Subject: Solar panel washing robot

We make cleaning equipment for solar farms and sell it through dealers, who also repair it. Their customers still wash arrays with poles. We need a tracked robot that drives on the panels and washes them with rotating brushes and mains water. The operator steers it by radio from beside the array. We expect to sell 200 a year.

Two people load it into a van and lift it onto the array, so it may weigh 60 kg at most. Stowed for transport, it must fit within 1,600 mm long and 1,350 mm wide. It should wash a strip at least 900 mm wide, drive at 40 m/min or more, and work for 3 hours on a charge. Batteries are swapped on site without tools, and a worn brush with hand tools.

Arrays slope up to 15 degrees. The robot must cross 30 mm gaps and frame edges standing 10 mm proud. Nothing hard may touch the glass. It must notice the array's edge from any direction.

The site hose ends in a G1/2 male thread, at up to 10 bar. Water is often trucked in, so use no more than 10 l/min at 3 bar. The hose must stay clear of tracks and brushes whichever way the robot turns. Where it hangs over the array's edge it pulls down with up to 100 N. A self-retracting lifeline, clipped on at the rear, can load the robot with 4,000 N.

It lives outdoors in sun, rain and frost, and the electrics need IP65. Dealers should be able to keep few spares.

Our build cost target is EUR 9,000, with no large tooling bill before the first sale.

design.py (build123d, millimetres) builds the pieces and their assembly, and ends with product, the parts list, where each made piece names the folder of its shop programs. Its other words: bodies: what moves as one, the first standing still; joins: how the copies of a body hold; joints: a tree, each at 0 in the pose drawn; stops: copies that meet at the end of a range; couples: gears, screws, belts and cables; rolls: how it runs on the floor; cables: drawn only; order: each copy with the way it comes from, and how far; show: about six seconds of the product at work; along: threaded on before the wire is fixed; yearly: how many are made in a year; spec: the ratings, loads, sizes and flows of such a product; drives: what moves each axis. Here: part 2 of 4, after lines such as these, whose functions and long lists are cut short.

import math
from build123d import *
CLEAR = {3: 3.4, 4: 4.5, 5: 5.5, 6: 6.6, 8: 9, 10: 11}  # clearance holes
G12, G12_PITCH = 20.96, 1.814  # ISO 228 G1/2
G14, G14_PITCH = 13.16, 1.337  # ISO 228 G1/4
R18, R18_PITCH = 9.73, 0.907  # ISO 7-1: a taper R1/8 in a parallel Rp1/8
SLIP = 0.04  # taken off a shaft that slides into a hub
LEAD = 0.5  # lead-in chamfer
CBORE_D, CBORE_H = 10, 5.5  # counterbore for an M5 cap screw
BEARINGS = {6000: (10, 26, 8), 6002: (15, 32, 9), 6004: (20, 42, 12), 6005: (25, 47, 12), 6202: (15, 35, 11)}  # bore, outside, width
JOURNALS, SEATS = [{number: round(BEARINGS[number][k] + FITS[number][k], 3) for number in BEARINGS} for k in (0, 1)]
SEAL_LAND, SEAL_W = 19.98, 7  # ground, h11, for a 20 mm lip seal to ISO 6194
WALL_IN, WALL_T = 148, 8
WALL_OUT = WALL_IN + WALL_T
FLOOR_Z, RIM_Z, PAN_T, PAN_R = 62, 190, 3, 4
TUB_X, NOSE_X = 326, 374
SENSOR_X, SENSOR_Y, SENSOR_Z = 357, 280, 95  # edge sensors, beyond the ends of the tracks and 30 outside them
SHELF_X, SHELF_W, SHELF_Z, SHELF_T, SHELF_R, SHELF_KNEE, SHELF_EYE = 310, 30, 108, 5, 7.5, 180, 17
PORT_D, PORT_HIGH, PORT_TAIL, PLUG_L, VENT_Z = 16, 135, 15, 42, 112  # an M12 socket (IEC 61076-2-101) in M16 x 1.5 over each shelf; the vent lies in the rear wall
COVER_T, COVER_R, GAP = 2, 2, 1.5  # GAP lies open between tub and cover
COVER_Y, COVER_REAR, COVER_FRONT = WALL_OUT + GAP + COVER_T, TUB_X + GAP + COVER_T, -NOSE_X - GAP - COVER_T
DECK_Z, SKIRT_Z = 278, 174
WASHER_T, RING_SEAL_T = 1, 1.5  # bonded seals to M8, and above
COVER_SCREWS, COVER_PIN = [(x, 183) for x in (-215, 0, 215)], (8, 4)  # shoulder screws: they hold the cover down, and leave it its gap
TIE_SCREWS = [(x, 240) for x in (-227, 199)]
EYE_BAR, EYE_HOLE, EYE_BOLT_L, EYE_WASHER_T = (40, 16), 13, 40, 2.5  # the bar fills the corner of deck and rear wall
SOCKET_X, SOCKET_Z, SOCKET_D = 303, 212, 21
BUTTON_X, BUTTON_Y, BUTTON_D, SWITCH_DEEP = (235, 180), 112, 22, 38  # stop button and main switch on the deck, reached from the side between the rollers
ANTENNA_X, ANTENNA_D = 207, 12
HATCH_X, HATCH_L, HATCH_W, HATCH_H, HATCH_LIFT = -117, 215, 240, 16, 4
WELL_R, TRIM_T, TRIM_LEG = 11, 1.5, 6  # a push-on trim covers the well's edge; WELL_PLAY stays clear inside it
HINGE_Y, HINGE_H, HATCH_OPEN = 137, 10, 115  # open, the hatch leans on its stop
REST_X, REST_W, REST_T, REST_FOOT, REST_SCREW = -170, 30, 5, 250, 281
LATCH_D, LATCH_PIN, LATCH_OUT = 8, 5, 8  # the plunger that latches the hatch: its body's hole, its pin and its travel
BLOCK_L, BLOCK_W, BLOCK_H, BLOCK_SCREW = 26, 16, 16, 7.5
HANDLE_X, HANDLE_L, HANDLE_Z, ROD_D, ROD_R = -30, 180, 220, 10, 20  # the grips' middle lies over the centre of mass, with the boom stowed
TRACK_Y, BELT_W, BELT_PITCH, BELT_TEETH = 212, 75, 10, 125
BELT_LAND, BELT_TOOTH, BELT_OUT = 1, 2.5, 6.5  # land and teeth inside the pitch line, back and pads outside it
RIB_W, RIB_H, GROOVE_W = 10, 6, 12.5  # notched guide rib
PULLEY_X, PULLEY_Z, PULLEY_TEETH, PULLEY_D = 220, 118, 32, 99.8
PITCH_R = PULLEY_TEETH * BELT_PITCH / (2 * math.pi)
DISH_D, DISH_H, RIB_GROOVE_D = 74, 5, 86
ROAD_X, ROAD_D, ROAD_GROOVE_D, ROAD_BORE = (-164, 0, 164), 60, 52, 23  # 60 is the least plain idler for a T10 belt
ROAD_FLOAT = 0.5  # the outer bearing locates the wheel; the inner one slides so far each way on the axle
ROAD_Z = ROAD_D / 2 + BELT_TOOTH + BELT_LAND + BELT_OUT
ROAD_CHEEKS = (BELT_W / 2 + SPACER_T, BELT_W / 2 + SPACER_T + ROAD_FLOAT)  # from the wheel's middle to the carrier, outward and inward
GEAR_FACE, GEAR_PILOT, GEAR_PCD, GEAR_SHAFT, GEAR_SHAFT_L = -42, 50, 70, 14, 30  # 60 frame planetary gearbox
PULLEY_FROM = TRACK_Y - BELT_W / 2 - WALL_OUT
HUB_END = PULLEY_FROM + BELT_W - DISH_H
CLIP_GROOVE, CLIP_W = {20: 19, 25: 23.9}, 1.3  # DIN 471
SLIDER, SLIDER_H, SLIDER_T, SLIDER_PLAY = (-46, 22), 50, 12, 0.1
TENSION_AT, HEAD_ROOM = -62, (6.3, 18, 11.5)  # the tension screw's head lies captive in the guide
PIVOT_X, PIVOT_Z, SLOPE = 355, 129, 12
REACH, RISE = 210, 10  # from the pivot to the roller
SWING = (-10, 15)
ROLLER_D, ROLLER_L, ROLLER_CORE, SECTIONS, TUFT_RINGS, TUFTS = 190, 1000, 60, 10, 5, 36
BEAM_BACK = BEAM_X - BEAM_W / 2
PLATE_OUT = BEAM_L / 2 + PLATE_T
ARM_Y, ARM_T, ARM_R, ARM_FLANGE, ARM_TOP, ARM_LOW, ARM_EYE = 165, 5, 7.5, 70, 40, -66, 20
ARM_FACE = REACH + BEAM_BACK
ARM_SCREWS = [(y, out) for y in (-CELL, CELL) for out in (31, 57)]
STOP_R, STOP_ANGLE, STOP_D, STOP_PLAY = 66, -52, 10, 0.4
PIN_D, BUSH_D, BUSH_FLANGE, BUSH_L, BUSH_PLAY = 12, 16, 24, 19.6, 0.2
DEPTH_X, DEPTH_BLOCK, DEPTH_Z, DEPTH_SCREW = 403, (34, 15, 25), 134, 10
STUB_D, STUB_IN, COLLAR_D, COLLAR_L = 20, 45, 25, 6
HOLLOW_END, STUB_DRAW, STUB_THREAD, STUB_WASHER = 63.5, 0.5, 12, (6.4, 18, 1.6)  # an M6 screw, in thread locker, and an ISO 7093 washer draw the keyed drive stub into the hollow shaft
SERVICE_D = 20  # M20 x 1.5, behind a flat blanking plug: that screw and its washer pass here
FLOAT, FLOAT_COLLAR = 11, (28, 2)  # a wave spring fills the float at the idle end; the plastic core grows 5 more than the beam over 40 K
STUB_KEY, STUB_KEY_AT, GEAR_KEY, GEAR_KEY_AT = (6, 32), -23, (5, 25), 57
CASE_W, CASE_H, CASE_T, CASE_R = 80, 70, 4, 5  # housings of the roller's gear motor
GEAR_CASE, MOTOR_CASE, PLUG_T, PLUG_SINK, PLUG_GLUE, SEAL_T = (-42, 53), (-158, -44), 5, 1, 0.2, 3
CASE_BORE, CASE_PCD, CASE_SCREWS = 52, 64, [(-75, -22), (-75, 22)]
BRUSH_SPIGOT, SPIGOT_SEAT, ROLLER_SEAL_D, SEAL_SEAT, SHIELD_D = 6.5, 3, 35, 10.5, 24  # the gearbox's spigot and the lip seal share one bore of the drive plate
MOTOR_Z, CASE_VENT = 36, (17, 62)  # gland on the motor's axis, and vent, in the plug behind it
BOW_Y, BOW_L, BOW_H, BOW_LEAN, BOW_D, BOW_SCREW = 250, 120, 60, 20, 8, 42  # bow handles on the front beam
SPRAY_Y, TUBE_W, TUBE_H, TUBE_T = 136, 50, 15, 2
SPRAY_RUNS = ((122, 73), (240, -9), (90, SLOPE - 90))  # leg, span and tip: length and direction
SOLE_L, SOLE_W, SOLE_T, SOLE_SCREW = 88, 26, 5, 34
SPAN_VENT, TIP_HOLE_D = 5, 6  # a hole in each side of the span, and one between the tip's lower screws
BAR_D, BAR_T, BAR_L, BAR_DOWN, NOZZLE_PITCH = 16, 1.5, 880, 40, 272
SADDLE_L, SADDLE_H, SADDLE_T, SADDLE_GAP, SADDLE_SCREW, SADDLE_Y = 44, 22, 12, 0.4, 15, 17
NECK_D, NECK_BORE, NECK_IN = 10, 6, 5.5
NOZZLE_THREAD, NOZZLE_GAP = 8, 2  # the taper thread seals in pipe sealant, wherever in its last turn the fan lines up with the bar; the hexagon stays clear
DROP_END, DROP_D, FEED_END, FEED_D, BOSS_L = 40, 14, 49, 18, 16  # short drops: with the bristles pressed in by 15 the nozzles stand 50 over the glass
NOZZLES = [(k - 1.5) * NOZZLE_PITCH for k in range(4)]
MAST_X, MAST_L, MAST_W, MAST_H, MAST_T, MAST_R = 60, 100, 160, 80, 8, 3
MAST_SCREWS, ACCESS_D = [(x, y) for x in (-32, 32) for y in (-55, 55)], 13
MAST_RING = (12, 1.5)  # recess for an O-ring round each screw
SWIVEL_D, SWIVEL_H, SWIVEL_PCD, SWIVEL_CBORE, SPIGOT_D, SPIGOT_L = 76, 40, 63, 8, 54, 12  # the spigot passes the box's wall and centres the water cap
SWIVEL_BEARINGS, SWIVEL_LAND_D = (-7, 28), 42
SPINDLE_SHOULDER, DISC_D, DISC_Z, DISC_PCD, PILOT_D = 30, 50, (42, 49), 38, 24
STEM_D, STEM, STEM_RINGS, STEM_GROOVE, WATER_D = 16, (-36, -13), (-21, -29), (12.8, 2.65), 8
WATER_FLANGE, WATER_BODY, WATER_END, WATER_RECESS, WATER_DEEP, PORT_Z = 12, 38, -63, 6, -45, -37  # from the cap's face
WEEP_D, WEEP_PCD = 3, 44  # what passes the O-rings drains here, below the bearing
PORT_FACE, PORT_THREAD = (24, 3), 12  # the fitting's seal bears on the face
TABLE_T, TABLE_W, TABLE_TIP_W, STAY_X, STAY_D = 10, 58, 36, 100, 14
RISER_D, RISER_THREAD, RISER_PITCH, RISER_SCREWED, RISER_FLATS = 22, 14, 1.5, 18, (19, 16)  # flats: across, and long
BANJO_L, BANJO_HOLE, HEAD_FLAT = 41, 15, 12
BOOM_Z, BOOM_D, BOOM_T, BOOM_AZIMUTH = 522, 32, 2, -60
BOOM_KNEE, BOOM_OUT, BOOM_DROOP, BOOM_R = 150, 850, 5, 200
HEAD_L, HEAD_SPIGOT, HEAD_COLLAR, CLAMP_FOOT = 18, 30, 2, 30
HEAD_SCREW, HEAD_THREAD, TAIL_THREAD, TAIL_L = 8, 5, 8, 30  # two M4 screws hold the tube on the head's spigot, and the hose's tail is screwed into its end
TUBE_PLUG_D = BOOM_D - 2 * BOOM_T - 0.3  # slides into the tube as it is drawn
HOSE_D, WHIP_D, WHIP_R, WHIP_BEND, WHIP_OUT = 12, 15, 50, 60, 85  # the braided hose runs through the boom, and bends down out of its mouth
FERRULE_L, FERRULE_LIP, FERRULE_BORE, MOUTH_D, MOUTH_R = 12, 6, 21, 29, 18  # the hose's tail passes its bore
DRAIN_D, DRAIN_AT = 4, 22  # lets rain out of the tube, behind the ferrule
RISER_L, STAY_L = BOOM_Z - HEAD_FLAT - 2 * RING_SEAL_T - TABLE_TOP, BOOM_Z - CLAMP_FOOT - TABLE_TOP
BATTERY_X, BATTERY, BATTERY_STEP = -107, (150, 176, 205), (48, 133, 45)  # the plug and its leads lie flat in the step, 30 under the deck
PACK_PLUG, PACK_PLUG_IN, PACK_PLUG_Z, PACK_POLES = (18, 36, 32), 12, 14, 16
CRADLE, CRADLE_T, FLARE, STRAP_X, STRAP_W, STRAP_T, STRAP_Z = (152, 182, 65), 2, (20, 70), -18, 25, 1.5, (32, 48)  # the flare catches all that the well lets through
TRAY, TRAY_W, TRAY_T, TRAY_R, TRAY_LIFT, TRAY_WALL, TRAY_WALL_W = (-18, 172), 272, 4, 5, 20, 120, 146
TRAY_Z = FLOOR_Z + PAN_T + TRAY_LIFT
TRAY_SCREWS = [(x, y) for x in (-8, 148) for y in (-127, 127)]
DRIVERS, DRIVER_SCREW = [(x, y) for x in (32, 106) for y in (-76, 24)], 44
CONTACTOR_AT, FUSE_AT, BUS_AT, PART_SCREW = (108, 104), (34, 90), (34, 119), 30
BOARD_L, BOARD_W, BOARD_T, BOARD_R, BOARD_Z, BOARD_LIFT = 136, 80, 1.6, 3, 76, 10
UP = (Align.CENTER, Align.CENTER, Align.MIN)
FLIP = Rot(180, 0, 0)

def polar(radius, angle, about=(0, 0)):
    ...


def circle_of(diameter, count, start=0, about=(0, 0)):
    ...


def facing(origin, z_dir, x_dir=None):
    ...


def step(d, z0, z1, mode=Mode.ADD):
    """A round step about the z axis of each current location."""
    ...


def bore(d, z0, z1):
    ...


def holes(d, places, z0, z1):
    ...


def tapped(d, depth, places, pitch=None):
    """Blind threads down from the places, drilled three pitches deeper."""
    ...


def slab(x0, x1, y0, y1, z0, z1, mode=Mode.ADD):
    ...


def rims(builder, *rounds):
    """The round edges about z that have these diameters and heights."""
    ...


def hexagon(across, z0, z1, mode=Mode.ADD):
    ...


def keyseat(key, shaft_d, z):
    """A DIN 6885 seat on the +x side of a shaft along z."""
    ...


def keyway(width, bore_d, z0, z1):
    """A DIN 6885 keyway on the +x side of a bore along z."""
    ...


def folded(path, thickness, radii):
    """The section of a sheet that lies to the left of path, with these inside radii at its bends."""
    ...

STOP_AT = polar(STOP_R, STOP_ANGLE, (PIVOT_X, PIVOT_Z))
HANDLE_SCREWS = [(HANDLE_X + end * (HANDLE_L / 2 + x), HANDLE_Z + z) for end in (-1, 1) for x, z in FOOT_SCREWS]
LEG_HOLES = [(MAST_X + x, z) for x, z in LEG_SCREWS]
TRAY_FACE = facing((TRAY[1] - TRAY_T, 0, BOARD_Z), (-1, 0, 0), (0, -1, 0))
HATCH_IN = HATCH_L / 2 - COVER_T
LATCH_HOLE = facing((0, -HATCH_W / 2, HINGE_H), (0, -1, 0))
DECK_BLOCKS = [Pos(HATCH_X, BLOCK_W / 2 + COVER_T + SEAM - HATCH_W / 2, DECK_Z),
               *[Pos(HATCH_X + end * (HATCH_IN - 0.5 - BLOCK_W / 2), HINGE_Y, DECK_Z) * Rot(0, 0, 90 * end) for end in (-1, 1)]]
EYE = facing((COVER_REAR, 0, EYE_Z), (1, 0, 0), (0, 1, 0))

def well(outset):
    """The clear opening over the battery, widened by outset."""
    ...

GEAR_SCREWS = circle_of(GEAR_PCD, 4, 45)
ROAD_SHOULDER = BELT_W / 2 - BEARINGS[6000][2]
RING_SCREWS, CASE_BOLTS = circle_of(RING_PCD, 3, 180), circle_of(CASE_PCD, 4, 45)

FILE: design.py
DEPTH_AT = (Rot(0, 0, SLOPE) * Pos(DEPTH_X - PIVOT_X, DEPTH_Z - PIVOT_Z))  # the depth block, seen from the sloping arm


def brush_arm(side):
    """Its origin lies on the pivot; the flange turns outward, toward side x z."""
    flat = ARM_FACE - ARM_T - ARM_R
    with BuildPart() as arm:
        extrude(Plane.XZ.offset(-ARM_TOP) * folded([(flat - 5, 0), (ARM_FACE, 0), (ARM_FACE, ARM_FLANGE)], ARM_T, [ARM_R]), ARM_TOP - ARM_LOW, (0, -1, 0))
        with BuildSketch() as web:
            Polygon((-ARM_EYE, -ARM_EYE), (20, ARM_LOW), (flat, ARM_LOW), (flat, ARM_TOP), (10, ARM_TOP), (-ARM_EYE, ARM_EYE), align=None)
            fillet([v for v in web.vertices() if v.X < flat - 1], 15)
            Circle(BUSH_D / 2, mode=Mode.SUBTRACT)
            spare = math.degrees(STOP_PLAY / 2 / STOP_R)
            SlotArc(Edge.make_circle(STOP_R, start_angle=STOP_ANGLE + SLOPE - SWING[1] + spare, end_angle=STOP_ANGLE + SLOPE - SWING[0] - spare), STOP_D + STOP_PLAY, mode=Mode.SUBTRACT)
        extrude(amount=ARM_T)
        holes(CLEAR[5], [facing((ARM_FACE, RISE + y, out), (1, 0, 0)) for y, out in ARM_SCREWS], -ARM_T, 0)
        if side < 0:
            holes(CLEAR[5], [DEPTH_AT * Pos(x, 0) for x in (-DEPTH_SCREW, DEPTH_SCREW)], 0, ARM_T)
            mirror(about=Plane.XY, mode=Mode.REPLACE)
    return arm.part


def make_idle_arm():
    return brush_arm(1)


def make_drive_arm():
    return brush_arm(-1)


def make_arm_bush():
    flange = ARM_Y - WALL_OUT - BUSH_PLAY
    with BuildPart() as bush:
        step(BUSH_FLANGE, -flange, 0)
        step(BUSH_D + 0.06, 0, BUSH_L - flange)
        bore(PIN_D + 0.1, -flange, BUSH_L)
        chamfer(rims(bush, (BUSH_D + 0.06, BUSH_L - flange), (PIN_D + 0.1, BUSH_L - flange)), LEAD)
    return bush.part


DEPTH_IN = ARM_Y - WALL_IN - WALL_T / 2


def make_depth_block():
    length, height, width = DEPTH_BLOCK
    with BuildPart() as block:
        Box(length, height, width, align=UP)
        holes(8, [facing((0, 0, DEPTH_IN), (0, 1, 0))], -height, height)
        tapped(5, 13, [Pos(x, 0) * FLIP for x in (-DEPTH_SCREW, DEPTH_SCREW)])
    return block.part


STUB_END = PLATE_OUT - ROLLER_L / 2  # from the roller's end to the outer face of the plate
IDLE_SHOULDER, DRIVE_SHOULDER = STUB_END - BEARINGS[6202][2], STUB_END + CASE_T - BRUSH_SPIGOT + 0.5
STUB_TIP = STUB_END + CASE_T + HOLLOW_END - STUB_DRAW


def make_idle_stub():
    """The roller slides on it as its core grows; the wave spring stands on its collar."""
    journal = JOURNALS[6202]
    with BuildPart() as shaft:
        step(STUB_D - SLIP, -STUB_IN, FLOAT)
        step(FLOAT_COLLAR[0], FLOAT, FLOAT + FLOAT_COLLAR[1])
        step(STUB_D, FLOAT + FLOAT_COLLAR[1], IDLE_SHOULDER)
        step(journal - LEAD, IDLE_SHOULDER, IDLE_SHOULDER + CLIP_W)  # run-out for the grinding wheel
        step(journal, IDLE_SHOULDER + CLIP_W, STUB_END)
        chamfer(rims(shaft, (STUB_D - SLIP, -STUB_IN), (journal, STUB_END)), LEAD)
        keyseat(STUB_KEY, STUB_D, STUB_KEY_AT)
    return shaft.part


def make_drive_stub():
    """A slip fit, in assembly paste, in the gearbox's hollow shaft, which alone carries it; the roller bears on its collar."""
    with BuildPart() as shaft:
        step(STUB_D - SLIP, -STUB_IN, 0)
        step(COLLAR_D, 0, COLLAR_L)
        step(SEAL_LAND, COLLAR_L, DRIVE_SHOULDER)
        step(GEAR_SHAFT - SLIP, DRIVE_SHOULDER, STUB_TIP)
        chamfer(rims(shaft, (STUB_D - SLIP, -STUB_IN), (GEAR_SHAFT - SLIP, STUB_TIP)), LEAD)
        chamfer(rims(shaft, (SEAL_LAND, DRIVE_SHOULDER)), 1)  # leads the seal's lip on
        keyseat(STUB_KEY, STUB_D, STUB_KEY_AT)
        keyseat(GEAR_KEY, GEAR_SHAFT, GEAR_KEY_AT)
        tapped(6, STUB_THREAD, [(0, 0, STUB_TIP)])
    return shaft.part


def case_section(inset=0, hollow=True):
    with BuildSketch(Plane.YZ) as section:
        with Locations((0, CASE_W / 2)):
            RectangleRounded(CASE_H - 2 * inset, CASE_W - 2 * inset, max(CASE_R - inset, 1))
            if hollow:
                RectangleRounded(CASE_H - 2 * CASE_T, CASE_W - 2 * CASE_T, CASE_R - CASE_T, mode=Mode.SUBTRACT)
    return section.sketch


def make_gear_case():
    """Bedded on the drive plate with sealant."""
    with BuildPart() as case:
        extrude(Pos(GEAR_CASE[0], 0) * case_section(), GEAR_CASE[1] - GEAR_CASE[0])
        bore(CASE_BORE, 0, CASE_T)
        holes(CLEAR[5], CASE_BOLTS, 0, CASE_T)
        bore(SERVICE_D, CASE_W - CASE_T, CASE_W)
    return case.part


def make_motor_case():
    with BuildPart() as case:
        extrude(Pos(MOTOR_CASE[0], 0) * case_section(), MOTOR_CASE[1] - MOTOR_CASE[0])
        holes(4, CASE_SCREWS, 0, CASE_T)
    return case.part


def make_case_gasket():
    with BuildPart() as gasket:
        extrude(case_section(), SEAL_T)
    return gasket.part


def make_case_plug():
    with BuildPart() as plug:
        extrude(case_section(CASE_T + PLUG_GLUE, hollow=False), PLUG_T)
    return plug.part


PLUG_PORTS = [facing((0, y, z), (-1, 0, 0)) for y, z in ((0, MOTOR_Z), CASE_VENT)]


def make_motor_plug():
    with BuildPart() as plug:
        add(make_case_plug())
        for size, port in zip((16, 12), PLUG_PORTS):  # gland and vent
            holes(size + 0.3, [port], -PLUG_T, 0)
    return plug.part


# ---------------------------------------------------------------- spray bar

SPRAY_KINKS = [(a - b) / 2 for (_, a), (_, b) in zip(SPRAY_RUNS, SPRAY_RUNS[1:])]
SPRAY_MITRES = list(zip([SPRAY_RUNS[0][1] - 90, *[-kink for kink in SPRAY_KINKS]], [*SPRAY_KINKS, 0]))
SADDLE_HOLES = [facing((BAR_DOWN + x, 0, z), (0, 1, 0)) for x in (-SADDLE_SCREW, SADDLE_SCREW) for z in (-SADDLE_Y, SADDLE_Y)]
SPAN_VENTS = [facing((SPRAY_RUNS[1][0] / 2, 0, side * TUBE_W / 2), (0, 0, side)) for side in (-1, 1)]
TIP_HOLE = facing((BAR_DOWN + SADDLE_SCREW, TUBE_H / 2, 0), (0, 1, 0))


def spray_tube(k):
    """A mitred length of tube along x."""
    length, (start, end) = SPRAY_RUNS[k][0], [math.tan(math.radians(m)) * TUBE_H / 2 for m in SPRAY_MITRES[k]]
    with BuildPart() as tube:
        with BuildSketch():
            Polygon((-start, -TUBE_H / 2), (length - end, -TUBE_H / 2), (length + end, TUBE_H / 2), (start, TUBE_H / 2), align=None)
        extrude(amount=TUBE_W / 2, both=True)
        Box(4 * length, TUBE_H - 2 * TUBE_T, TUBE_W - 2 * TUBE_T, mode=Mode.SUBTRACT)
    return tube.part


def make_spray_leg():
    return spray_tube(0)


def make_spray_span():
    with BuildPart() as span:
        add(spray_tube(1))
        holes(SPAN_VENT, SPAN_VENTS, -TUBE_T, 0)
    return span.part


def make_spray_tip():
    with BuildPart() as tip:
        add(spray_tube(2))
        holes(CLEAR[5], SADDLE_HOLES, -TUBE_H, 0)
        holes(CBORE_D, SADDLE_HOLES, 0, TUBE_H)  # the heads pass the outer wall
        holes(TIP_HOLE_D, [TIP_HOLE], -TUBE_T, 0)
    return tip.part


def make_spray_sole():
    with BuildPart() as sole:
        with BuildSketch():
            RectangleRounded(SOLE_W, SOLE_L, 4)
        extrude(amount=SOLE_T)
        holes(CLEAR[5], [(0, -SOLE_SCREW), (0, SOLE_SCREW)], 0, SOLE_T)
    return sole.part


SADDLE_THREADS = [facing((x, BAR_D / 2 - SADDLE_GAP, 0), (0, 1, 0)) for x in (-SADDLE_SCREW, SADDLE_SCREW)]
BAR_HOLES = [*[facing((0, 0, z), (1, 0, 0)) for z in NOZZLES], facing((0, 0, 0), (-1, 0, 0))]


def make_saddle():
    """Draws the bar against the arm's tip; its origin lies on the bar's axis."""
    face = BAR_D / 2 - SADDLE_GAP
    with BuildPart() as saddle:
        with BuildSketch() as outline:
            with Locations((0, face)):
                Rectangle(SADDLE_L, SADDLE_H, align=(Align.CENTER, Align.MAX))
            fillet(outline.vertices().group_by(Axis.Y)[0], 3)
            Circle(BAR_D / 2, mode=Mode.SUBTRACT)
            Rectangle(BAR_D, BAR_D, align=(Align.CENTER, Align.MIN), mode=Mode.SUBTRACT)
        extrude(amount=SADDLE_T / 2, both=True)
        tapped(5, 12, SADDLE_THREADS)
    return saddle.part


def make_spray_bar():
    """Along z; the nozzles hang toward +x."""
    with BuildPart() as bar:
        Cylinder(BAR_D / 2, BAR_L)
        Cylinder(BAR_D / 2 - BAR_T, BAR_L, mode=Mode.SUBTRACT)
        holes(NECK_D, BAR_HOLES, 0, BAR_D)
    return bar.part


def make_bar_plug():
    with BuildPart() as plug:
        step(BAR_D, 0, 3)
        step(BAR_D - 2 * BAR_T - 0.2, -3, 0)
        chamfer(rims(plug, (BAR_D - 2 * BAR_T - 0.2, -3)), LEAD)
    return plug.part


def branch(end, boss_d, thread, pitch):
    """A pipe that is welded into the bar, whose axis passes through its origin."""
    with BuildPart() as pipe:
        step(NECK_D - 0.1, NECK_IN, end - BOSS_L)
        step(boss_d, end - BOSS_L, end)
        chamfer(rims(pipe, (boss_d, end), (boss_d, end - BOSS_L)), LEAD)
        bore(NECK_BORE, 0, end)
        tapped(thread, 9, [(0, 0, end)], pitch)
    return pipe.part


def make_nozzle_drop():
    return branch(DROP_END, DROP_D, R18, R18_PITCH)


def make_feed_pipe():
    return branch(FEED_END, FEED_D, G14, G14_PITCH)


# ---------------------------------------------------------------- mast and boom

SWIVEL_SCREWS, DISC_SCREWS = circle_of(SWIVEL_PCD, 4, 45), circle_of(DISC_PCD, 4, 45)


def make_mast_box():
    with BuildPart() as box:
        with BuildSketch(Plane.YZ):
            with Locations((0, MAST_H / 2)):
                RectangleRounded(MAST_W, MAST_H, MAST_R)
                Rectangle(MAST_W - 2 * MAST_T, MAST_H - 2 * MAST_T, mode=Mode.SUBTRACT)
        extrude(amount=MAST_L / 2, both=True)
        holes(CLEAR[6], MAST_SCREWS, 0, MAST_T)
        holes(MAST_RING[0], MAST_SCREWS, 0, MAST_RING[1])
        holes(ACCESS_D, MAST_SCREWS, MAST_H - MAST_T, MAST_H)
        holes(CLEAR[5], SWIVEL_SCREWS, MAST_H - MAST_T, MAST_H)
        bore(SPIGOT_D, MAST_H - MAST_T, MAST_H)
        chamfer(rims(box, (SPIGOT_D, MAST_H)), LEAD)
    return box.part


def make_swivel_housing():
    seat, width = SEATS[6005], BEARINGS[6005][2]
    with BuildPart() as housing:
        step(SWIVEL_D, 0, SWIVEL_H)
        step(SPIGOT_D - SLIP, -SPIGOT_L, 0)
        bore(SWIVEL_LAND_D, -SPIGOT_L, SWIVEL_H)
        bore(seat, -SPIGOT_L, SWIVEL_BEARINGS[0] + width)
        bore(seat, SWIVEL_BEARINGS[1], SWIVEL_H)
        chamfer(rims(housing, (SWIVEL_D, SWIVEL_H), (seat, SWIVEL_H), (seat, -SPIGOT_L), (SPIGOT_D - SLIP, -SPIGOT_L)), LEAD)
        holes(CLEAR[5], SWIVEL_SCREWS, 0, SWIVEL_H)
        holes(CBORE_D, SWIVEL_SCREWS, SWIVEL_H - SWIVEL_CBORE, SWIVEL_H)
    return housing.part


def make_spindle():
    journal, clip, top = JOURNALS[6005], SWIVEL_BEARINGS[0], DISC_Z[1] + TABLE_T
    with BuildPart() as spindle:
        step(STEM_D - 0.2, *STEM)
        for z in STEM_RINGS:
            bore(STEM_D, z - STEM_GROOVE[1] / 2, z + STEM_GROOVE[1] / 2)
            step(STEM_GROOVE[0], z - STEM_GROOVE[1] / 2, z + STEM_GROOVE[1] / 2)
        step(journal, STEM[1], clip - CLIP_W)
        step(CLIP_GROOVE[BEARINGS[6005][0]], clip - CLIP_W, clip)
        step(journal, clip, SWIVEL_H)
        step(SPINDLE_SHOULDER, SWIVEL_H, DISC_Z[0])
        step(DISC_D, *DISC_Z)
        step(PILOT_D - SLIP, DISC_Z[1], top)
        chamfer(rims(spindle, (STEM_D - 0.2, STEM[0]), (journal, STEM[1]), (PILOT_D - SLIP, top)), 0.8)
        bore(WATER_D, STEM[0], top)
        tapped(RISER_THREAD, RISER_SCREWED + 1, [(0, 0, top)], RISER_PITCH)
        holes(5, DISC_SCREWS, *DISC_Z)
    return spindle.part


WATER_PORT = facing((WATER_BODY / 2 - PORT_FACE[1], 0, PORT_Z), (1, 0, 0))
WATER_DRAIN = facing((-WATER_BODY / 2, 0, WATER_DEEP + 2), (-1, 0, 0), (0, 0, -1))  # the tap's 4 mm bore lies level with the floor of the cap's


def make_water_cap():
    """Stands in the mast box until its screws draw it up onto the housing's spigot; the spindle's O-rings run in its bore."""
    with BuildPart() as cap:
        step(SWIVEL_D, -WATER_FLANGE, 0)
        step(WATER_BODY, WATER_END, -WATER_FLANGE)
        bore(SPIGOT_D, -WATER_RECESS, 0)
        bore(STEM_D, WATER_DEEP, 0)
        chamfer(rims(cap, (STEM_D, -WATER_RECESS), (WATER_BODY, WATER_END), (SPIGOT_D, 0)), 1)
        holes(WEEP_D, circle_of(WEEP_PCD, 2, 90), -WATER_FLANGE, 0)
        holes(5, SWIVEL_SCREWS, -WATER_FLANGE, 0)
        holes(PORT_FACE[0], [WATER_PORT], 0, PORT_FACE[1])
        holes(round(G14 - G14_PITCH, 1), [WATER_PORT], PORT_FACE[1] - WATER_BODY / 2, 0)
        holes(G14, [WATER_PORT], -PORT_THREAD, 0)
        tapped(R18, 9, [WATER_DRAIN], R18_PITCH)
    return cap.part


def make_turntable():
    with BuildPart() as table:
        with BuildSketch() as outline:
            Polygon((-TABLE_W / 2, -TABLE_W / 2), (TABLE_W / 2, -TABLE_W / 2), (STAY_X + 16, -TABLE_TIP_W / 2), (STAY_X + 16, TABLE_TIP_W / 2),
                    (TABLE_W / 2, TABLE_W / 2), (-TABLE_W / 2, TABLE_W / 2), align=None)
            fillet(outline.vertices(), 12)
        extrude(amount=TABLE_T)
        bore(PILOT_D, 0, TABLE_T)
        chamfer(rims(table, (PILOT_D, 0)), LEAD)
        holes(CLEAR[5], DISC_SCREWS, 0, TABLE_T)
        holes(CLEAR[8], [(STAY_X, 0)], 0, TABLE_T)
    return table.part


def make_riser():
    """Screwed into the spindle on a bonded seal by its flats, which also hold it while the banjo bolt goes into its top."""
    with BuildPart() as riser:
        step(RISER_D, 0, RISER_L)
        step(RISER_THREAD - 2.2, -2.5, 0)
        step(RISER_THREAD, -RISER_SCREWED, -2.5)
        chamfer(rims(riser, (RISER_THREAD, -RISER_SCREWED)), 1)
        bore(WATER_D, -RISER_SCREWED, RISER_L)
        tapped(RISER_THREAD, RISER_SCREWED, [(0, 0, RISER_L)], RISER_PITCH)
        for side in (-1, 1):
            slab(side * RISER_FLATS[0] / 2, side * RISER_D, -RISER_D, RISER_D, (RISER_L - RISER_FLATS[1]) / 2, (RISER_L + RISER_FLATS[1]) / 2, Mode.SUBTRACT)
    return riser.part


def make_stay():
    with BuildPart() as stay:
        step(STAY_D, 0, STAY_L)
        step(6.2, STAY_L, STAY_L + 2)
        step(8, STAY_L + 2, STAY_L + 10)
        chamfer(rims(stay, (STAY_D, 0), (8, STAY_L + 10)), 0.8)
        tapped(8, 14, [FLIP])
    return stay.part


HEAD_SCREWS = [facing((side * TUBE_PLUG_D / 2, 0, HEAD_L + HEAD_SCREW), (side, 0, 0)) for side in (-1, 1)]


def make_boom_head():
    """A banjo eye: it turns to line up with the stay before its bolt is tightened. Its spigot carries the tube outside and the hose inside."""
    end = HEAD_L + HEAD_SPIGOT
    with BuildPart() as head:
        step(BOOM_D, -HEAD_L, HEAD_L)
        step(TUBE_PLUG_D, HEAD_L, end)
        chamfer(rims(head, (BOOM_D, -HEAD_L), (TUBE_PLUG_D, end)), 1)
        for side in (-1, 1):
            slab(side * HEAD_FLAT, side * BOOM_D, -BOOM_D, BOOM_D, -HEAD_L, HEAD_L - HEAD_COLLAR, Mode.SUBTRACT)
        bore(WATER_D, 0, end)
        tapped(G14, TAIL_THREAD + 2, [(0, 0, end)], G14_PITCH)
        tapped(4, HEAD_THREAD, HEAD_SCREWS)
        holes(BANJO_HOLE, [facing((0, 0, 0), (1, 0, 0))], -HEAD_FLAT, HEAD_FLAT)
    return head.part


BOOM_TIP = polar(BOOM_OUT, -BOOM_DROOP, (BOOM_KNEE, 0))
BOOM_MOUTH = Pos(BOOM_TIP[0], 0, BOOM_TIP[1]) * Rot(0, 90 + BOOM_DROOP, 0)


def make_boom():
    """It stays dry: the water runs in the hose inside it."""
    kink = BOOM_R * math.tan(math.radians(BOOM_DROOP / 2))
    with BuildPart() as boom:
        with BuildLine(Plane.XZ) as path:
            Line((HEAD_L, 0), (BOOM_KNEE - kink, 0))
            JernArc((BOOM_KNEE - kink, 0), (1, 0), BOOM_R, -BOOM_DROOP)
            Line(polar(kink, -BOOM_DROOP, (BOOM_KNEE, 0)), BOOM_TIP)
        with BuildSketch(Plane.YZ.offset(HEAD_L)):
            Circle(BOOM_D / 2)
            Circle(BOOM_D / 2 - BOOM_T, mode=Mode.SUBTRACT)
        sweep(path=path.wire())
        holes(CLEAR[4], [(HEAD_L + HEAD_SCREW, 0)], -BOOM_D, BOOM_D)
        holes(DRAIN_D, [BOOM_MOUTH * facing((0, 0, -DRAIN_AT), (1, 0, 0))], 0, BOOM_D)
    return boom.part


def make_ferrule():
    """A bell mouth in the boom's end, which the hose bends over."""
    r, flare = FERRULE_BORE / 2, (MOUTH_D - FERRULE_BORE) / 2
    throat = FERRULE_LIP - math.sqrt(flare * (2 * MOUTH_R - flare))
    with BuildPart() as ferrule:
        with BuildSketch(Plane.XZ):
            with BuildLine():
                Polyline((r, throat), (r, -FERRULE_L), (TUBE_PLUG_D / 2, -FERRULE_L), (TUBE_PLUG_D / 2, 0), (BOOM_D / 2, 0), (BOOM_D / 2, FERRULE_LIP), (MOUTH_D / 2, FERRULE_LIP))
                RadiusArc((r, throat), (MOUTH_D / 2, FERRULE_LIP), MOUTH_R)
            make_face()
        revolve(axis=Axis.Z)
        chamfer(rims(ferrule, (TUBE_PLUG_D, -FERRULE_L), (FERRULE_BORE, -FERRULE_L), (BOOM_D, FERRULE_LIP)), LEAD)
    return ferrule.part


# ---------------------------------------------------------------- bought parts

CAP_HEAD = {4: (7, 3), 5: (8.5, 4), 6: (10, 5), 8: (13, 6)}  # diameter, key
BUTTON_HEAD = {3: (5.7, 2), 4: (7.6, 2.5), 5: (9.5, 3), 6: (10.5, 4), 8: (14, 5), 10: (17.5, 6)}


def make_cap_screw(size, length):
    head, key = CAP_HEAD[size]
    with BuildPart() as screw:
        step(size, -length, 0)
        step(head, 0, size)
        chamfer(rims(screw, (head, size)), 0.08 * size)
        hexagon(key, 0.45 * size, size, Mode.SUBTRACT)
    return screw.part


def make_button_screw(size, length):
    (head, key), high = BUTTON_HEAD[size], 0.55 * size
    with BuildPart() as screw:
        with BuildSketch(Plane.XZ):
            with BuildLine():
                Polyline((0.65 * key, high), (0, high), (0, -length), (size / 2, -length), (size / 2, 0), (head / 2, 0), (head / 2, 0.15 * high))
                RadiusArc((head / 2, 0.15 * high), (0.65 * key, high), -0.6 * head)
            make_face()
        revolve(axis=Axis.Z)
        hexagon(key, 0.3 * high, high, Mode.SUBTRACT)
    return screw.part


def make_countersunk_screw(size, length):
    with BuildPart() as screw:
        step(size, -length, 0)
        Cone(size / 2, 1.12 * size, 0.62 * size, align=(Align.CENTER, Align.CENTER, Align.MAX))
        hexagon(BUTTON_HEAD[size][1], -0.4 * size, 0, Mode.SUBTRACT)
    return screw.part


def make_depth_screw():
    with BuildPart() as screw:
        step(8, -50, 0)
        chamfer(rims(screw, (8, -50)), 0.6)
        hexagon(13, 0, 5.3)
    return screw.part


def make_shoulder_screw(d, length, size, thread, head, high, key):
    with BuildPart() as screw:
        step(size, -thread, 0)
        step(d - 0.02, 0, length)
        step(head, length, length + high)
        chamfer(rims(screw, (head, length + high)), 0.04 * head)
        hexagon(key, length + 0.4 * high, length + high, Mode.SUBTRACT)
    return screw.part


def make_latch_pin():
    """Its collar keeps it in the body; the spring behind the collar is left out."""
    with BuildPart() as pin:
        step(LATCH_PIN, -9, 13)
        step(8, 1, 11 - LATCH_OUT)
        step(16, 13, 21)
        chamfer(rims(pin, (LATCH_PIN, -9), (16, 21)), 1)
    return pin.part


def make_latch_body():
    with BuildPart() as body:
        step(LATCH_D + 0.09, -1.9, 0)
        step(12, 0, 13)
        bore(LATCH_PIN + 0.1, -1.9, 13)
        bore(8.2, 0.5, 11)
    return body.part


def make_tie_mount():
    with BuildPart() as mount:
        Box(12, 18, 13, align=UP)
        slab(-3, 3, -9, 9, 10, 11.8, Mode.SUBTRACT)
        bore(5, 0, 9)
    return mount.part


def make_bow_handle():
    """It leans toward +x, so that a driver reaches the screws in its two tabs."""
    out, up = polar(BOW_H - BOW_D / 2, 90 - BOW_LEAN)
    with BuildPart() as bow:
        with BuildLine() as path:
            FilletPolyline((0, -BOW_L / 2, 1.5), (out, -BOW_L / 2, up), (out, BOW_L / 2, up), (0, BOW_L / 2, 1.5), radius=12)
        with BuildSketch(Plane(origin=path.wire() @ 0, z_dir=path.wire() % 0)):
            Circle(BOW_D / 2)
        sweep(path=path.wire())
        for side in (-1, 1):
            slab(-7, 7, side * (BOW_SCREW - 7), side * (BOW_L / 2 + 6), 0, 3)
        holes(CLEAR[5], [(0, -BOW_SCREW), (0, BOW_SCREW)], 0, 3)
    return bow.part


def make_wave_spring():
    """Its turns are drawn flat, with posts for the crests."""
    with BuildPart() as spring:
        for k in range(6):
            step(27, k * (FLOAT - 0.4) / 5, k * (FLOAT - 0.4) / 5 + 0.4)
        for k in range(5):
            with Locations(*circle_of(24, 3, 60 * k)):
                step(2, k * (FLOAT - 0.4) / 5, (k + 1) * (FLOAT - 0.4) / 5)
        bore(21, 0, FLOAT)
    return spring.part


def make_nut(size, across, high):
    with BuildPart() as nut:
        hexagon(across, 0, high)
        bore(size, 0, high)
    return nut.part


def make_ring(inside, outside, high):
    with BuildPart() as ring:
        step(outside, 0, high)
        bore(inside, 0, high)
    return ring.part


def make_clinch_nut():
    with BuildPart() as nut:
        step(11, 0, 4)
        step(8.7, -0.9, 0)
        bore(6, -0.9, 4)
    return nut.part


def make_slot_nut():
    with BuildPart() as nut:
        slab(-6, 6, -4, 4, -3.1, 0)
        bore(5, -3.1, 0)
    return nut.part


def make_bearing_race(number, outer):
    """Balls, cage and seals are part of the outer ring."""
    d, outside, width = BEARINGS[number]
    split = d + 0.32 * (outside - d)
    with BuildPart() as race:
        add(make_ring(split + 0.6, outside, width) if outer else make_ring(d, split, width))
        chamfer(rims(race, *[(edge, z) for edge in (d, outside) for z in (0, width)]), 0.3)
    return race.part


def make_circlip(d):
    with BuildPart() as clip:
        with BuildSketch():
            with Locations((0, 0.5)):
                Circle(CLIP_GROOVE[d] / 2 + 2.4)
            Circle(CLIP_GROOVE[d] / 2, mode=Mode.SUBTRACT)
            Rectangle(4, d, align=(Align.CENTER, Align.MAX), mode=Mode.SUBTRACT)
        extrude(amount=1.2)
    return clip.part


def make_key(key):
    with BuildPart() as part:
        with BuildSketch():
            SlotOverall(key[1], key[0])
        extrude(amount=key[0])
    return part.part


def make_o_ring(inside, cord):
    with BuildPart() as ring:
        Torus((inside + cord) / 2, cord / 2)
    return ring.part


def make_shaft_seal(seat):
    """Free: its skin is larger than the seat, and its lip smaller than the shaft."""
    r = seat / 2 + 0.1
    with BuildPart() as seal:
        with BuildSketch(Plane.XZ):
            Polygon((r - 0.7, 0), (r, 0.7), (r, SEAL_W - 0.7), (r - 0.7, SEAL_W), (r - 2.8, SEAL_W), (r - 3, 2), (12.2, 2), (12.2, 6.6), (11.6, 6.6), (9.8, 5), (11.4, 2), (10, 0.5), (11.5, 0), align=None)
        revolve(axis=Axis.Z)
    return seal.part


def make_gland(size, across, cable, thread):
    with BuildPart() as gland:
        step(size, -thread, 8)
        hexagon(across, 0, 5)
        hexagon(across, 7, 15)
        step(across - 0.4, 15, 22)
        fillet(rims(gland, (across - 0.4, 22)), 3.5)
        bore(cable, -thread, 22)
    return gland.part


def make_push_in_fitting():
    with BuildPart() as fitting:
        step(G14, -7, 0)
        hexagon(20, 0, 5.5)
        step(19, 5.5, 23)
        step(14, 23, 24)
        step(16, 24, 26)
        bore(8.5, -7, 26)
        bore(HOSE_D + 0.2, 3, 26)
    return fitting.part


def make_nozzle():
    with BuildPart() as nozzle:
        step(R18, -NOZZLE_THREAD, 0)
        hexagon(13, 0, 6)
        step(10, 6, 12)
        chamfer(rims(nozzle, (10, 12)), 1.5)
        bore(5, -NOZZLE_THREAD, 8)
        bore(1.8, 8, 12)
        slab(-5, 5, -0.6, 0.6, 10, 12, Mode.SUBTRACT)  # the fan lies along the bar, like two flats of the hexagon
    return nozzle.part


def make_drain_tap():
    """Drawn shut: its thumb screw opens the way from the bore to the outlet, which points toward +x."""
    with BuildPart() as tap:
        step(R18, -NOZZLE_THREAD, 0)
        hexagon(13, 0, 6)
        step(9, 6, 17)
        step(14, 17, 24)
        chamfer(rims(tap, (14, 24)), 1)
        bore(4, -NOZZLE_THREAD, 4)
        holes(3, [facing((0, 0, 10), (1, 0, 0))], 2, 8)
    return tap.part


def make_banjo_bolt():
    with BuildPart() as bolt:
        hexagon(19, 0, 6)
        step(RISER_THREAD, -4, 0)
        step(12.4, -23, -4)
        step(RISER_THREAD, -BANJO_L, -23)
        chamfer(rims(bolt, (RISER_THREAD, -BANJO_L)), 1)
        bore(WATER_D, -BANJO_L, -8)
        holes(6, [facing((0, 0, -RING_SEAL_T - HEAD_FLAT), (1, 0, 0))], -7, 7)
    return bolt.part


def make_vent():
    with BuildPart() as vent:
        step(12, -10, 0)
        hexagon(17, 0, 4)
        step(16, 4, 7.5)
        bore(6, -10, 2)
    return vent.part


def make_hose_tail():
    """Its sleeve is swaged onto the braided hose."""
    with BuildPart() as tail:
        step(G14, -TAIL_THREAD, 0)
        hexagon(17, 0, 6)
        step(WHIP_D + 3, 6, TAIL_L)
        bore(7.5, -TAIL_THREAD, TAIL_L)
        bore(WHIP_D, 8, TAIL_L)
    return tail.part


def make_hose_coupling():
    with BuildPart() as coupling:
        step(WHIP_D + 3, 0, 60)
        hexagon(24, 22, 30)
        step(26, 34, 60)
        bore(WHIP_D, 0, 22)
        bore(10, 22, 60)
        bore(G12, 48, 60)
    return coupling.part


def make_pipe_clamp():
    """Two half bands on the x axis, drawn together by two screws, with a boss below; one solid."""
    with BuildPart() as clamp:
        Cylinder(BOOM_D / 2 + 2, 20, rotation=(0, 90, 0))
        slab(-10, 10, -31, 31, -3, 3)
        hexagon(13, -CLAMP_FOOT, -BOOM_D / 2)
        with Locations((0, -25), (0, 25)):
            step(9, 3, 6.5)
            step(5, -8, -3)
        Cylinder(BOOM_D / 2, 20, rotation=(0, 90, 0), mode=Mode.SUBTRACT)
        bore(8, -CLAMP_FOOT, -BOOM_D / 2 - 2)
    return clamp.part


def clip_eye(d):
    """The middle of a P-clip's eye, from its screw."""
    return d / 2 + 9, 0, d / 2 + 2.5


def make_p_clip(d):
    with BuildPart() as clip:
        slab(-6, clip_eye(d)[0], -6, 6, 0, 2)
        with Locations(clip_eye(d)):
            Cylinder(d / 2 + 2.5, 12, rotation=(90, 0, 0))
            Cylinder(d / 2, 12, rotation=(90, 0, 0), mode=Mode.SUBTRACT)
        bore(5.3, 0, 2)
    return clip.part


def make_eye_bolt():
    """The fixed part of the swivel eye: its flange is drawn onto the wall, and the ring turns between flange and head."""
    with BuildPart() as bolt:
        step(12, -EYE_BOLT_L, 0)
        step(30, 0, 3)
        step(16, 3, 15)
        step(22, 15, 21)
        chamfer(rims(bolt, (12, -EYE_BOLT_L), (22, 21)), 1)
        hexagon(8, 14, 21, Mode.SUBTRACT)
    return bolt.part


def make_eye_ring():
    with BuildPart() as ring:
        with Locations((0, 0, 33)):
            Torus(21, 6, rotation=(90, 0, 0))
        step(30, 3.1, 14.9)
        bore(16.2, 0, 15)
        bore(23, 14.9, 25)
    return ring.part


def make_lock_nut():
    """ISO 7040 M12."""
    with BuildPart() as nut:
        hexagon(18, 0, 10.8)
        step(16.9, 10.8, 14.4)
        chamfer(rims(nut, (16.9, 14.4)), 1.25)
        bore(12, 0, 14.4)
    return nut.part

def make_well_trim():
    """A U section whose lips pinch the deck; its ends butt at the front."""
    with BuildPart() as trim:
        extrude(Pos(0, 0, TRIM_T) * well(TRIM_T + TRIM_LEG), -COVER_T - 2 * TRIM_T)
        extrude(well(0), COVER_T + TRIM_T, both=True, mode=Mode.SUBTRACT)
        extrude(Pos(0, 0, -0.1) * (well(2 * TRIM_LEG) - well(TRIM_T)), 0.2 - COVER_T, mode=Mode.SUBTRACT)
    return trim.part


def make_service_plug():
    with BuildPart() as plug:
        step(SERVICE_D, -6, 0)
        step(SERVICE_D + 4, 0, 2.5)
        chamfer(rims(plug, (SERVICE_D, -6), (SERVICE_D + 4, 2.5)), 1)
        hexagon(8, -2, 2.5, Mode.SUBTRACT)
    return plug.part


ROAD_PITCH_R = ROAD_D / 2 + BELT_TOOTH + BELT_LAND
BELT_RISE = math.atan2(PULLEY_Z - ROAD_Z, PULLEY_X - ROAD_X[-1]) - math.asin((PITCH_R - ROAD_PITCH_R) / math.hypot(PULLEY_Z - ROAD_Z, PULLEY_X - ROAD_X[-1]))
BELT_WRAPS = [((PULLEY_X, PULLEY_Z), PITCH_R, math.pi - BELT_RISE), ((ROAD_X[-1], ROAD_Z), ROAD_PITCH_R, BELT_RISE),
              ((ROAD_X[0], ROAD_Z), ROAD_PITCH_R, BELT_RISE), ((-PULLEY_X, PULLEY_Z), PITCH_R, math.pi - BELT_RISE)]  # centre, radius, wrap
BELT_RUNS = [math.sqrt(math.dist(a[0], b[0]) ** 2 - (a[1] - b[1]) ** 2) for a, b in zip(BELT_WRAPS, BELT_WRAPS[1:] + BELT_WRAPS[:1])]
BELT_LENGTH = sum(BELT_RUNS) + sum(radius * wrap for _, radius, wrap in BELT_WRAPS)


def belt_point(s, h):
    """The point s along the pitch line, clockwise from the top of the drive pulley, and h outside it."""
    s, angle = s % BELT_LENGTH, math.pi / 2
    for (centre, radius, wrap), run in zip(BELT_WRAPS, BELT_RUNS):
        turned = min(s / radius, wrap)
        angle, s = angle - turned, s - turned * radius
        if s <= run + 1e-6:
            x, y = polar(radius + h, math.degrees(angle), centre)
            return x + s * math.sin(angle), y - s * math.cos(angle)
        s -= run


def belt_loop(h):
    s, edges = 0, []
    for (_, radius, wrap), run in zip(BELT_WRAPS, BELT_RUNS):
        arc = radius * wrap
        edges += [Edge.make_three_point_arc(*[belt_point(s + k * arc / 2, h) for k in range(3)]), Edge.make_line(belt_point(s + arc, h), belt_point(s + arc + run, h))]
        s += arc + run
    return Wire(edges)


def make_belt():
    pitch = BELT_LENGTH / BELT_TEETH
    tooth = [(-2.65, -BELT_LAND), (-1.74, -BELT_LAND - BELT_TOOTH), (1.74, -BELT_LAND - BELT_TOOTH), (2.65, -BELT_LAND)]
    with BuildPart() as belt:
        with BuildSketch():
            add(Face(belt_loop(BELT_OUT)))
            add(Face(Wire.make_polygon([belt_point(k * pitch + s, h) for k in range(BELT_TEETH) for s, h in tooth])), mode=Mode.SUBTRACT)
            add([Face(Wire.make_polygon([belt_point(k * pitch + s, h) for s, h in ((-1.5, 2), (1.5, 2), (1.5, 9), (-1.5, 9))])) for k in range(2, BELT_TEETH, 5)], mode=Mode.SUBTRACT)  # between the pads
        extrude(amount=BELT_W / 2, both=True)
        extrude(Face(belt_loop(0), [belt_loop(-BELT_LAND - RIB_H)]), RIB_W / 2, both=True)
    return belt.part


def make_track_gearbox():
    """Its flange face lies on z = 0; motor, brake and encoder follow down z."""
    with BuildPart() as box:
        slab(-30, 30, -30, 30, -8, 0)
        step(80, -8, 0, Mode.INTERSECT)
        step(60, -92, -8)
        step(GEAR_PILOT - SLIP, 0, 3)
        holes(CLEAR[5], GEAR_SCREWS, -8, 0)
        bore(GEAR_SHAFT + 0.1, -30, 3)
    return box.part


def make_track_motor():
    with BuildPart() as motor:
        step(57, -177, -92)
        slab(-9, 9, 24, 34, -172, -152)  # lead outlet
    return motor.part


def make_track_brake():
    with BuildPart() as brake:
        step(56, -207, -177)
        chamfer(rims(brake, (56, -177)), 1)
    return brake.part


def make_track_encoder():
    with BuildPart() as encoder:
        step(48, -229, -207)
        chamfer(rims(encoder, (48, -229)), 2)
    return encoder.part


def make_track_output():
    with BuildPart() as shaft:
        step(GEAR_SHAFT - 0.02, -29.5, GEAR_SHAFT_L)
        chamfer(rims(shaft, (GEAR_SHAFT - 0.02, GEAR_SHAFT_L)), LEAD)
        slab(0, GEAR_SHAFT / 2 + 2, -2.48, 2.48, 7, 27)  # its key
    return shaft.part


def make_brush_gearbox():
    """Its mounting face lies on z = 0."""
    with BuildPart() as box:
        slab(-45, 32, -30, 30, 0, 64)
        chamfer(box.edges().filter_by(Axis.Z), 3)
        step(GEAR_PILOT - SLIP, -BRUSH_SPIGOT, 0)
        bore(24.2, -BRUSH_SPIGOT, 64)
        bore(36.2, 3.9, 56.1)
        holes(5, CASE_BOLTS, 0, 12)
    return box.part


BRUSH_MOTOR_L = 95  # its lead leaves the middle of its end


def make_brush_motor():
    with BuildPart() as motor:
        with Locations(facing((-45, 0, MOTOR_Z - CASE_T), (-1, 0, 0))):
            step(57, 0, BRUSH_MOTOR_L)
    return motor.part


def make_brush_output():
    with BuildPart() as shaft:
        step(24, 0.5 - BRUSH_SPIGOT, HOLLOW_END)
        step(36, 4, 56)
        bore(GEAR_SHAFT, -BRUSH_SPIGOT, 64)
        keyway(GEAR_KEY[0], GEAR_SHAFT, -BRUSH_SPIGOT, 64)
    return shaft.part


def make_roller_core():
    with BuildPart() as core:
        Cylinder(ROLLER_CORE / 2, ROLLER_L)
        Cylinder(ROLLER_CORE / 2 - 4, ROLLER_L - 100, mode=Mode.SUBTRACT)
        bore(STUB_D, -ROLLER_L / 2, ROLLER_L / 2)
        chamfer(rims(core, (STUB_D, -ROLLER_L / 2), (STUB_D, ROLLER_L / 2)), 1)
        for end in (-1, 1):
            keyway(STUB_KEY[0], STUB_D, end * ROLLER_L / 2, end * (ROLLER_L / 2 - 50))
    return core.part


def make_tufts():
    """One length of the roller's fill, whose rows wind round it; each tuft is a solid."""
    length, root, turn = ROLLER_L / SECTIONS, ROLLER_CORE / 2 + 2, 360 / TUFTS
    star = [polar(r, turn * (k + part)) for k in range(TUFTS) for r, part in ((root + 1, -0.15), (ROLLER_D / 2, -0.25), (ROLLER_D / 2, 0.25), (root + 1, 0.15))]
    with BuildPart() as tufts:
        step(2 * root, 0.5, length - 0.5)
        for k in range(TUFT_RINGS):
            with BuildSketch(Plane.XY.offset((k + 0.15) * length / TUFT_RINGS)):
                Polygon(*star, align=None, rotation=2 * k * turn / TUFT_RINGS)
            extrude(amount=0.7 * length / TUFT_RINGS)
        bore(ROLLER_CORE, 0, length)
    return tufts.part


PACK_SOCKET = facing(((BATTERY[0] - BATTERY_STEP[0]) / 2, BATTERY[1] / 2 - BATTERY_STEP[1], BATTERY[2] - BATTERY_STEP[2] + PACK_PLUG_Z), (0, 1, 0), (0, 0, 1))


def make_battery():
    length, width, height = BATTERY
    with BuildPart() as pack:
        Box(length, width, height, align=UP)
        fillet(pack.edges().filter_by(Axis.Z), 6)
        chamfer(pack.faces().sort_by(Axis.Z)[0].edges(), 2)
        slab(length / 2 - BATTERY_STEP[0], length, width / 2 - BATTERY_STEP[1], width, height - BATTERY_STEP[2], height, Mode.SUBTRACT)
        slab(STRAP_X - 40, STRAP_X + 40, -55, 55, height - 42, height, Mode.SUBTRACT)
        slab(STRAP_X - 10, STRAP_X + 10, -55, 55, height - 14, height)  # carrying bar, with room for the fingers below it
        with Locations(PACK_SOCKET):
            Box(*PACK_PLUG[:2], 2 * PACK_PLUG_IN, mode=Mode.SUBTRACT)  # keyed socket
        slab(30, 70, -82, -52, height, height + 1.5)  # lid over the pack's fuse, right behind the socket
    return pack.part


def make_battery_plug():
    """It pulls out sideways, and swings on its leads into the gap behind the pack; nothing rises toward the well's edge."""
    thick, wide, length = PACK_PLUG
    with BuildPart() as plug:
        with Locations((0, 0, -PACK_PLUG_IN)):
            Box(thick + 0.04, wide, length, align=UP)
        holes(8, [(0, side * PACK_POLES / 2) for side in (-1, 1)], -PACK_PLUG_IN, length)
        chamfer(plug.edges().filter_by(Axis.Z).group_by(Axis.Y)[0], 3)
    return plug.part


def make_strap():
    """Over the battery; each end goes out through a slot of the cradle and back through the one above."""
    y, wall, top, (low, high) = BATTERY[1] / 2, CRADLE[1] / 2 + CRADLE_T, CRADLE_T + BATTERY[2], STRAP_Z
    with BuildPart() as strap:
        slab(-STRAP_W / 2, STRAP_W / 2, -y, y, top, top + STRAP_T)
        for side in (-1, 1):
            slab(-STRAP_W / 2, STRAP_W / 2, side * y, side * (y + STRAP_T), low + 2, top + STRAP_T)
            slab(-STRAP_W / 2, STRAP_W / 2, side * y, side * (wall + STRAP_T), low + 2 - STRAP_T, low + 2)
            slab(-STRAP_W / 2, STRAP_W / 2, side * wall, side * (wall + STRAP_T), low + 2, high - 2 + STRAP_T)
            slab(-STRAP_W / 2, STRAP_W / 2, side * y, side * wall, high - 2, high - 2 + STRAP_T)
    return strap.part


def make_driver():
    with BuildPart() as driver:
        slab(-31, 31, -DRIVER_SCREW - 5, DRIVER_SCREW + 5, 0, 3)
        slab(-31, 31, -38, 38, 3, 22)
        slab(-28, 28, 24, 36, 22, 28)  # power and motor terminals
        slab(-14, 14, -34, -26, 22, 28)  # signal socket
        with GridLocations(7, 0, 8, 1):
            slab(-1, 1, -20, 18, 22, 27)  # fins
        holes(CLEAR[4], [(0, -DRIVER_SCREW), (0, DRIVER_SCREW)], 0, 3)
    return driver.part


def make_tray_part(width, high, studs):
    """Contactor, fuse holder or distribution block: a body on a foot with two screw holes, and terminals on top."""
    with BuildPart() as part:
        slab(-PART_SCREW - 5, PART_SCREW + 5, -8, 8, 0, 3)
        slab(-24, 24, -width / 2, width / 2, 0, high)
        with Locations(*studs):
            step(7, high, high + 6)
        holes(CLEAR[4], [(-PART_SCREW, 0), (PART_SCREW, 0)], 0, 3)
    return part.part


def make_module(length, width, high):
    with BuildPart() as module:
        Box(length, width, high, align=UP)
        fillet(module.edges().filter_by(Axis.Z), 3)
    return module.part


def make_edge_sensor():
    with BuildPart() as sensor:
        step(18, -36, 18)
        step(12, 18, 24)
        bore(13, -36, -35)
    return sensor.part


def make_sensor_socket():
    """Screwed in from outside, onto the O-ring under its flange; the board plug on its lead passes the tapped hole."""
    with BuildPart() as socket:
        step(PORT_D, -PORT_TAIL, 0)
        hexagon(18, 0, 4)
        bore(12, -5, 4)
        step(8.4, -5, 3.5)
    return socket.part


def make_sensor_plug():
    """Moulded onto the sensor's own lead; it passes the shelf's hole and both nuts."""
    with BuildPart() as plug:
        step(12, -4.5, 5)
        step(15, 5, 16)
        step(13, 16, 32)
        step(8, 32, PLUG_L)
        chamfer(rims(plug, (12, -4.5), (13, 32)), 1)
        bore(8.7, -4.5, 4)
    return plug.part


def make_antenna():
    with BuildPart() as antenna:
        step(70, 0, 12)
        fillet(rims(antenna, (70, 12)), 9)
        step(ANTENNA_D, -12, 0)
    return antenna.part


def make_socket():
    with BuildPart() as socket:
        step(28, 0, 3)
        step(SOCKET_D, -14, 14)
        bore(15, 4, 14)
    return socket.part


def make_plug():
    """An angled plug; its cable leaves along +x."""
    with BuildPart() as plug:
        step(30, 4, 18)
        with PolarLocations(15.5, 12):
            bore(4, 4, 18)
        bore(SOCKET_D, 4, 14)
        step(14.8, 5, 14)
        step(22, 18, 40)
        fillet(rims(plug, (22, 40)), 6)
        with Locations(facing((0, 0, 29), (1, 0, 0))):
            step(19, 0, 26)
            step(14, 26, 38)
    return plug.part


def make_switch_body():
    with BuildPart() as body:
        step(29.5, 0, 11)
        step(BUTTON_D, -13, 0)
        step(20, -SWITCH_DEEP + 6, -13)
        with GridLocations(10, 0, 2, 1):
            slab(-0.5, 0.5, -2.4, 2.4, -SWITCH_DEEP, -SWITCH_DEEP + 6)  # tabs
        bore(12.2, -13, 11)
    return body.part


def make_stop_head():
    with BuildPart() as head:
        step(12, -8, 16)
        step(28, 16, 27)
        step(40, 27, 39)
        fillet(rims(head, (40, 39)), 7)
    return head.part


def make_switch_knob():
    with BuildPart() as knob:
        step(12, -12.8, 11.2)
        step(28, 11.2, 17)
        slab(-22, 22, -4, 4, 17, 31)
    return knob.part


# ---------------------------------------------------------------- places

TURNS = [Rot(0, 0, 0), Rot(0, 0, 180)]  # left track and rear brush; right track and front brush
SIDES = [turn * Plane.XZ.location for turn in TURNS]  # y is up, z outward
ENDS = [Rot(0, 0, 0), FLIP]
TRAY_AT = Pos(0, 0, TRAY_Z)
TRAY_TOP, BOARD_AT = TRAY_AT * Pos(0, 0, TRAY_T), TRAY_AT * TRAY_FACE * Pos(0, 0, BOARD_LIFT)
MODULES_AT = [TRAY_AT * facing((TRAY[1], y, 98), (1, 0, 0), (0, 1, 0)) for y in (-38, 30)]
BATTERY_AT = Pos(BATTERY_X, 0, FLOOR_Z + PAN_T + CRADLE_T)
BATTERY_SOCKET = BATTERY_AT * PACK_SOCKET
CORNERS = [(turn, hand) for hand in (1, -1) for turn in TURNS]  # rear right, front left, front right, rear left
SHELVES = [turn * Pos(hand * SHELF_X, WALL_OUT) for turn, hand in CORNERS]
SENSORS = [turn * Pos(hand * SENSOR_X, SENSOR_Y, SENSOR_Z) for turn, hand in CORNERS]
PORTS = [shelf * facing((0, 0, PORT_HIGH), (0, 1, 0)) for shelf in SHELVES]
VENT = facing((TUB_X, 0, VENT_Z), (1, 0, 0), (0, 0, 1))
LEG_FIXINGS, COVER_FIXINGS, HANDLE_FIXINGS, TIE_FIXINGS = [[facing((x, side * y, z), (0, side, 0)) for side in (-1, 1) for x, z in places]
                                                           for places, y in ((LEG_HOLES, WALL_OUT), (COVER_SCREWS, WALL_OUT), (HANDLE_SCREWS, COVER_Y), (TIE_SCREWS, COVER_Y))]
EYE_AT, EYE_BACK = EYE * Pos(0, 0, RING_SEAL_T), EYE * Pos(0, 0, -COVER_T - EYE_BAR[1])
REST_AT = SIDES[1] * Pos(-REST_X, 0, COVER_Y)
HOSE_CLIP = REST_AT * Pos(0, REST_SCREW, REST_T) * Rot(0, 0, 90)
BLOCK_FIXINGS = [block * Pos(x, 0, -COVER_T) * FLIP for block in DECK_BLOCKS for x in (-BLOCK_SCREW, BLOCK_SCREW)]
FLOOR_FIXINGS = [Pos(x, y, FLOOR_Z) * FLIP for x, y in TRAY_SCREWS]
HANDLES = [facing((HANDLE_X, side * COVER_Y, HANDLE_Z), (0, side, 0), (-side, 0, 0)) for side in (-1, 1)]
HATCH_AT = Pos(HATCH_X, 0, DECK_Z)
LATCH_AT = HATCH_AT * LATCH_HOLE
HINGES = [HATCH_AT * facing((end * (HATCH_IN - 0.5), HINGE_Y, HINGE_H), (end, 0, 0)) for end in (-1, 1)]

DRIVES = [side * Pos(PULLEY_X, PULLEY_Z, WALL_OUT) for side in SIDES]
GEAR_MOTORS = [drive * Pos(0, 0, GEAR_FACE) for drive in DRIVES]
IDLERS = [side * Pos(-PULLEY_X, PULLEY_Z, WALL_OUT) for side in SIDES]
IDLER_BEARINGS = (PULLEY_FROM + DISH_H, HUB_END - BEARINGS[6002][2])
IDLER_PHASE = math.degrees(BELT_RUNS[-1] / PITCH_R) % (360 / PULLEY_TEETH)
TENSIONERS = [idler * facing((TENSION_AT, 0, SLIDER_T / 2), (-1, 0, 0)) for idler in IDLERS]
CARRIERS = [turn * Pos(0, -TRACK_Y, 0) for turn in TURNS]
ROADS = [side * Pos(x, ROAD_Z, TRACK_Y + ROAD_FLOAT / 2) for side in SIDES for x in ROAD_X]
ROAD_BEARINGS = [road * end * Pos(0, 0, ROAD_SHOULDER) for road in ROADS for end in ENDS]
AXLE_ENDS = [road * end * Pos(0, 0, cheek) for road in ROADS for end, cheek in zip(ENDS, ROAD_CHEEKS)]

ARMS = [side * Pos(PIVOT_X, PIVOT_Z) * Rot(0, 0, -SLOPE) for side in SIDES]
ROLLERS = [arm * Pos(REACH, RISE) for arm in ARMS]
IDLE_ENDS, DRIVE_ENDS = [[roller * end * Pos(0, 0, PLATE_OUT) for roller in ROLLERS] for end in ENDS]
IDLE_STUBS, DRIVE_STUBS = [[roller * end * Pos(0, 0, ROLLER_L / 2) for roller in ROLLERS] for end in ENDS]
ROLLER_BEARINGS = [end * Pos(0, 0, -BEARINGS[6202][2]) for end in IDLE_ENDS]
BRUSH_GEARS = [end * Pos(0, 0, CASE_T) for end in DRIVE_ENDS]
MOTOR_PLUGS = [end * Pos(MOTOR_CASE[0] + PLUG_SINK, 0) for end in DRIVE_ENDS]
CASE_GLANDS, CASE_VENTS = [[plug * port for plug in MOTOR_PLUGS] for port in PLUG_PORTS]
PIVOTS = [arm * end * Pos(0, 0, WALL_OUT) for arm in ARMS for end in ENDS]
STOPS = [side * Pos(STOP_AT) * end * Pos(0, 0, WALL_OUT) for side in SIDES for end in ENDS]
ARM_FIXINGS = [roller * facing((BEAM_BACK, y, end * (ARM_Y + out)), (-1, 0, 0), (0, 0, 1)) for roller in ROLLERS for end in (1, -1) for y, out in ARM_SCREWS]
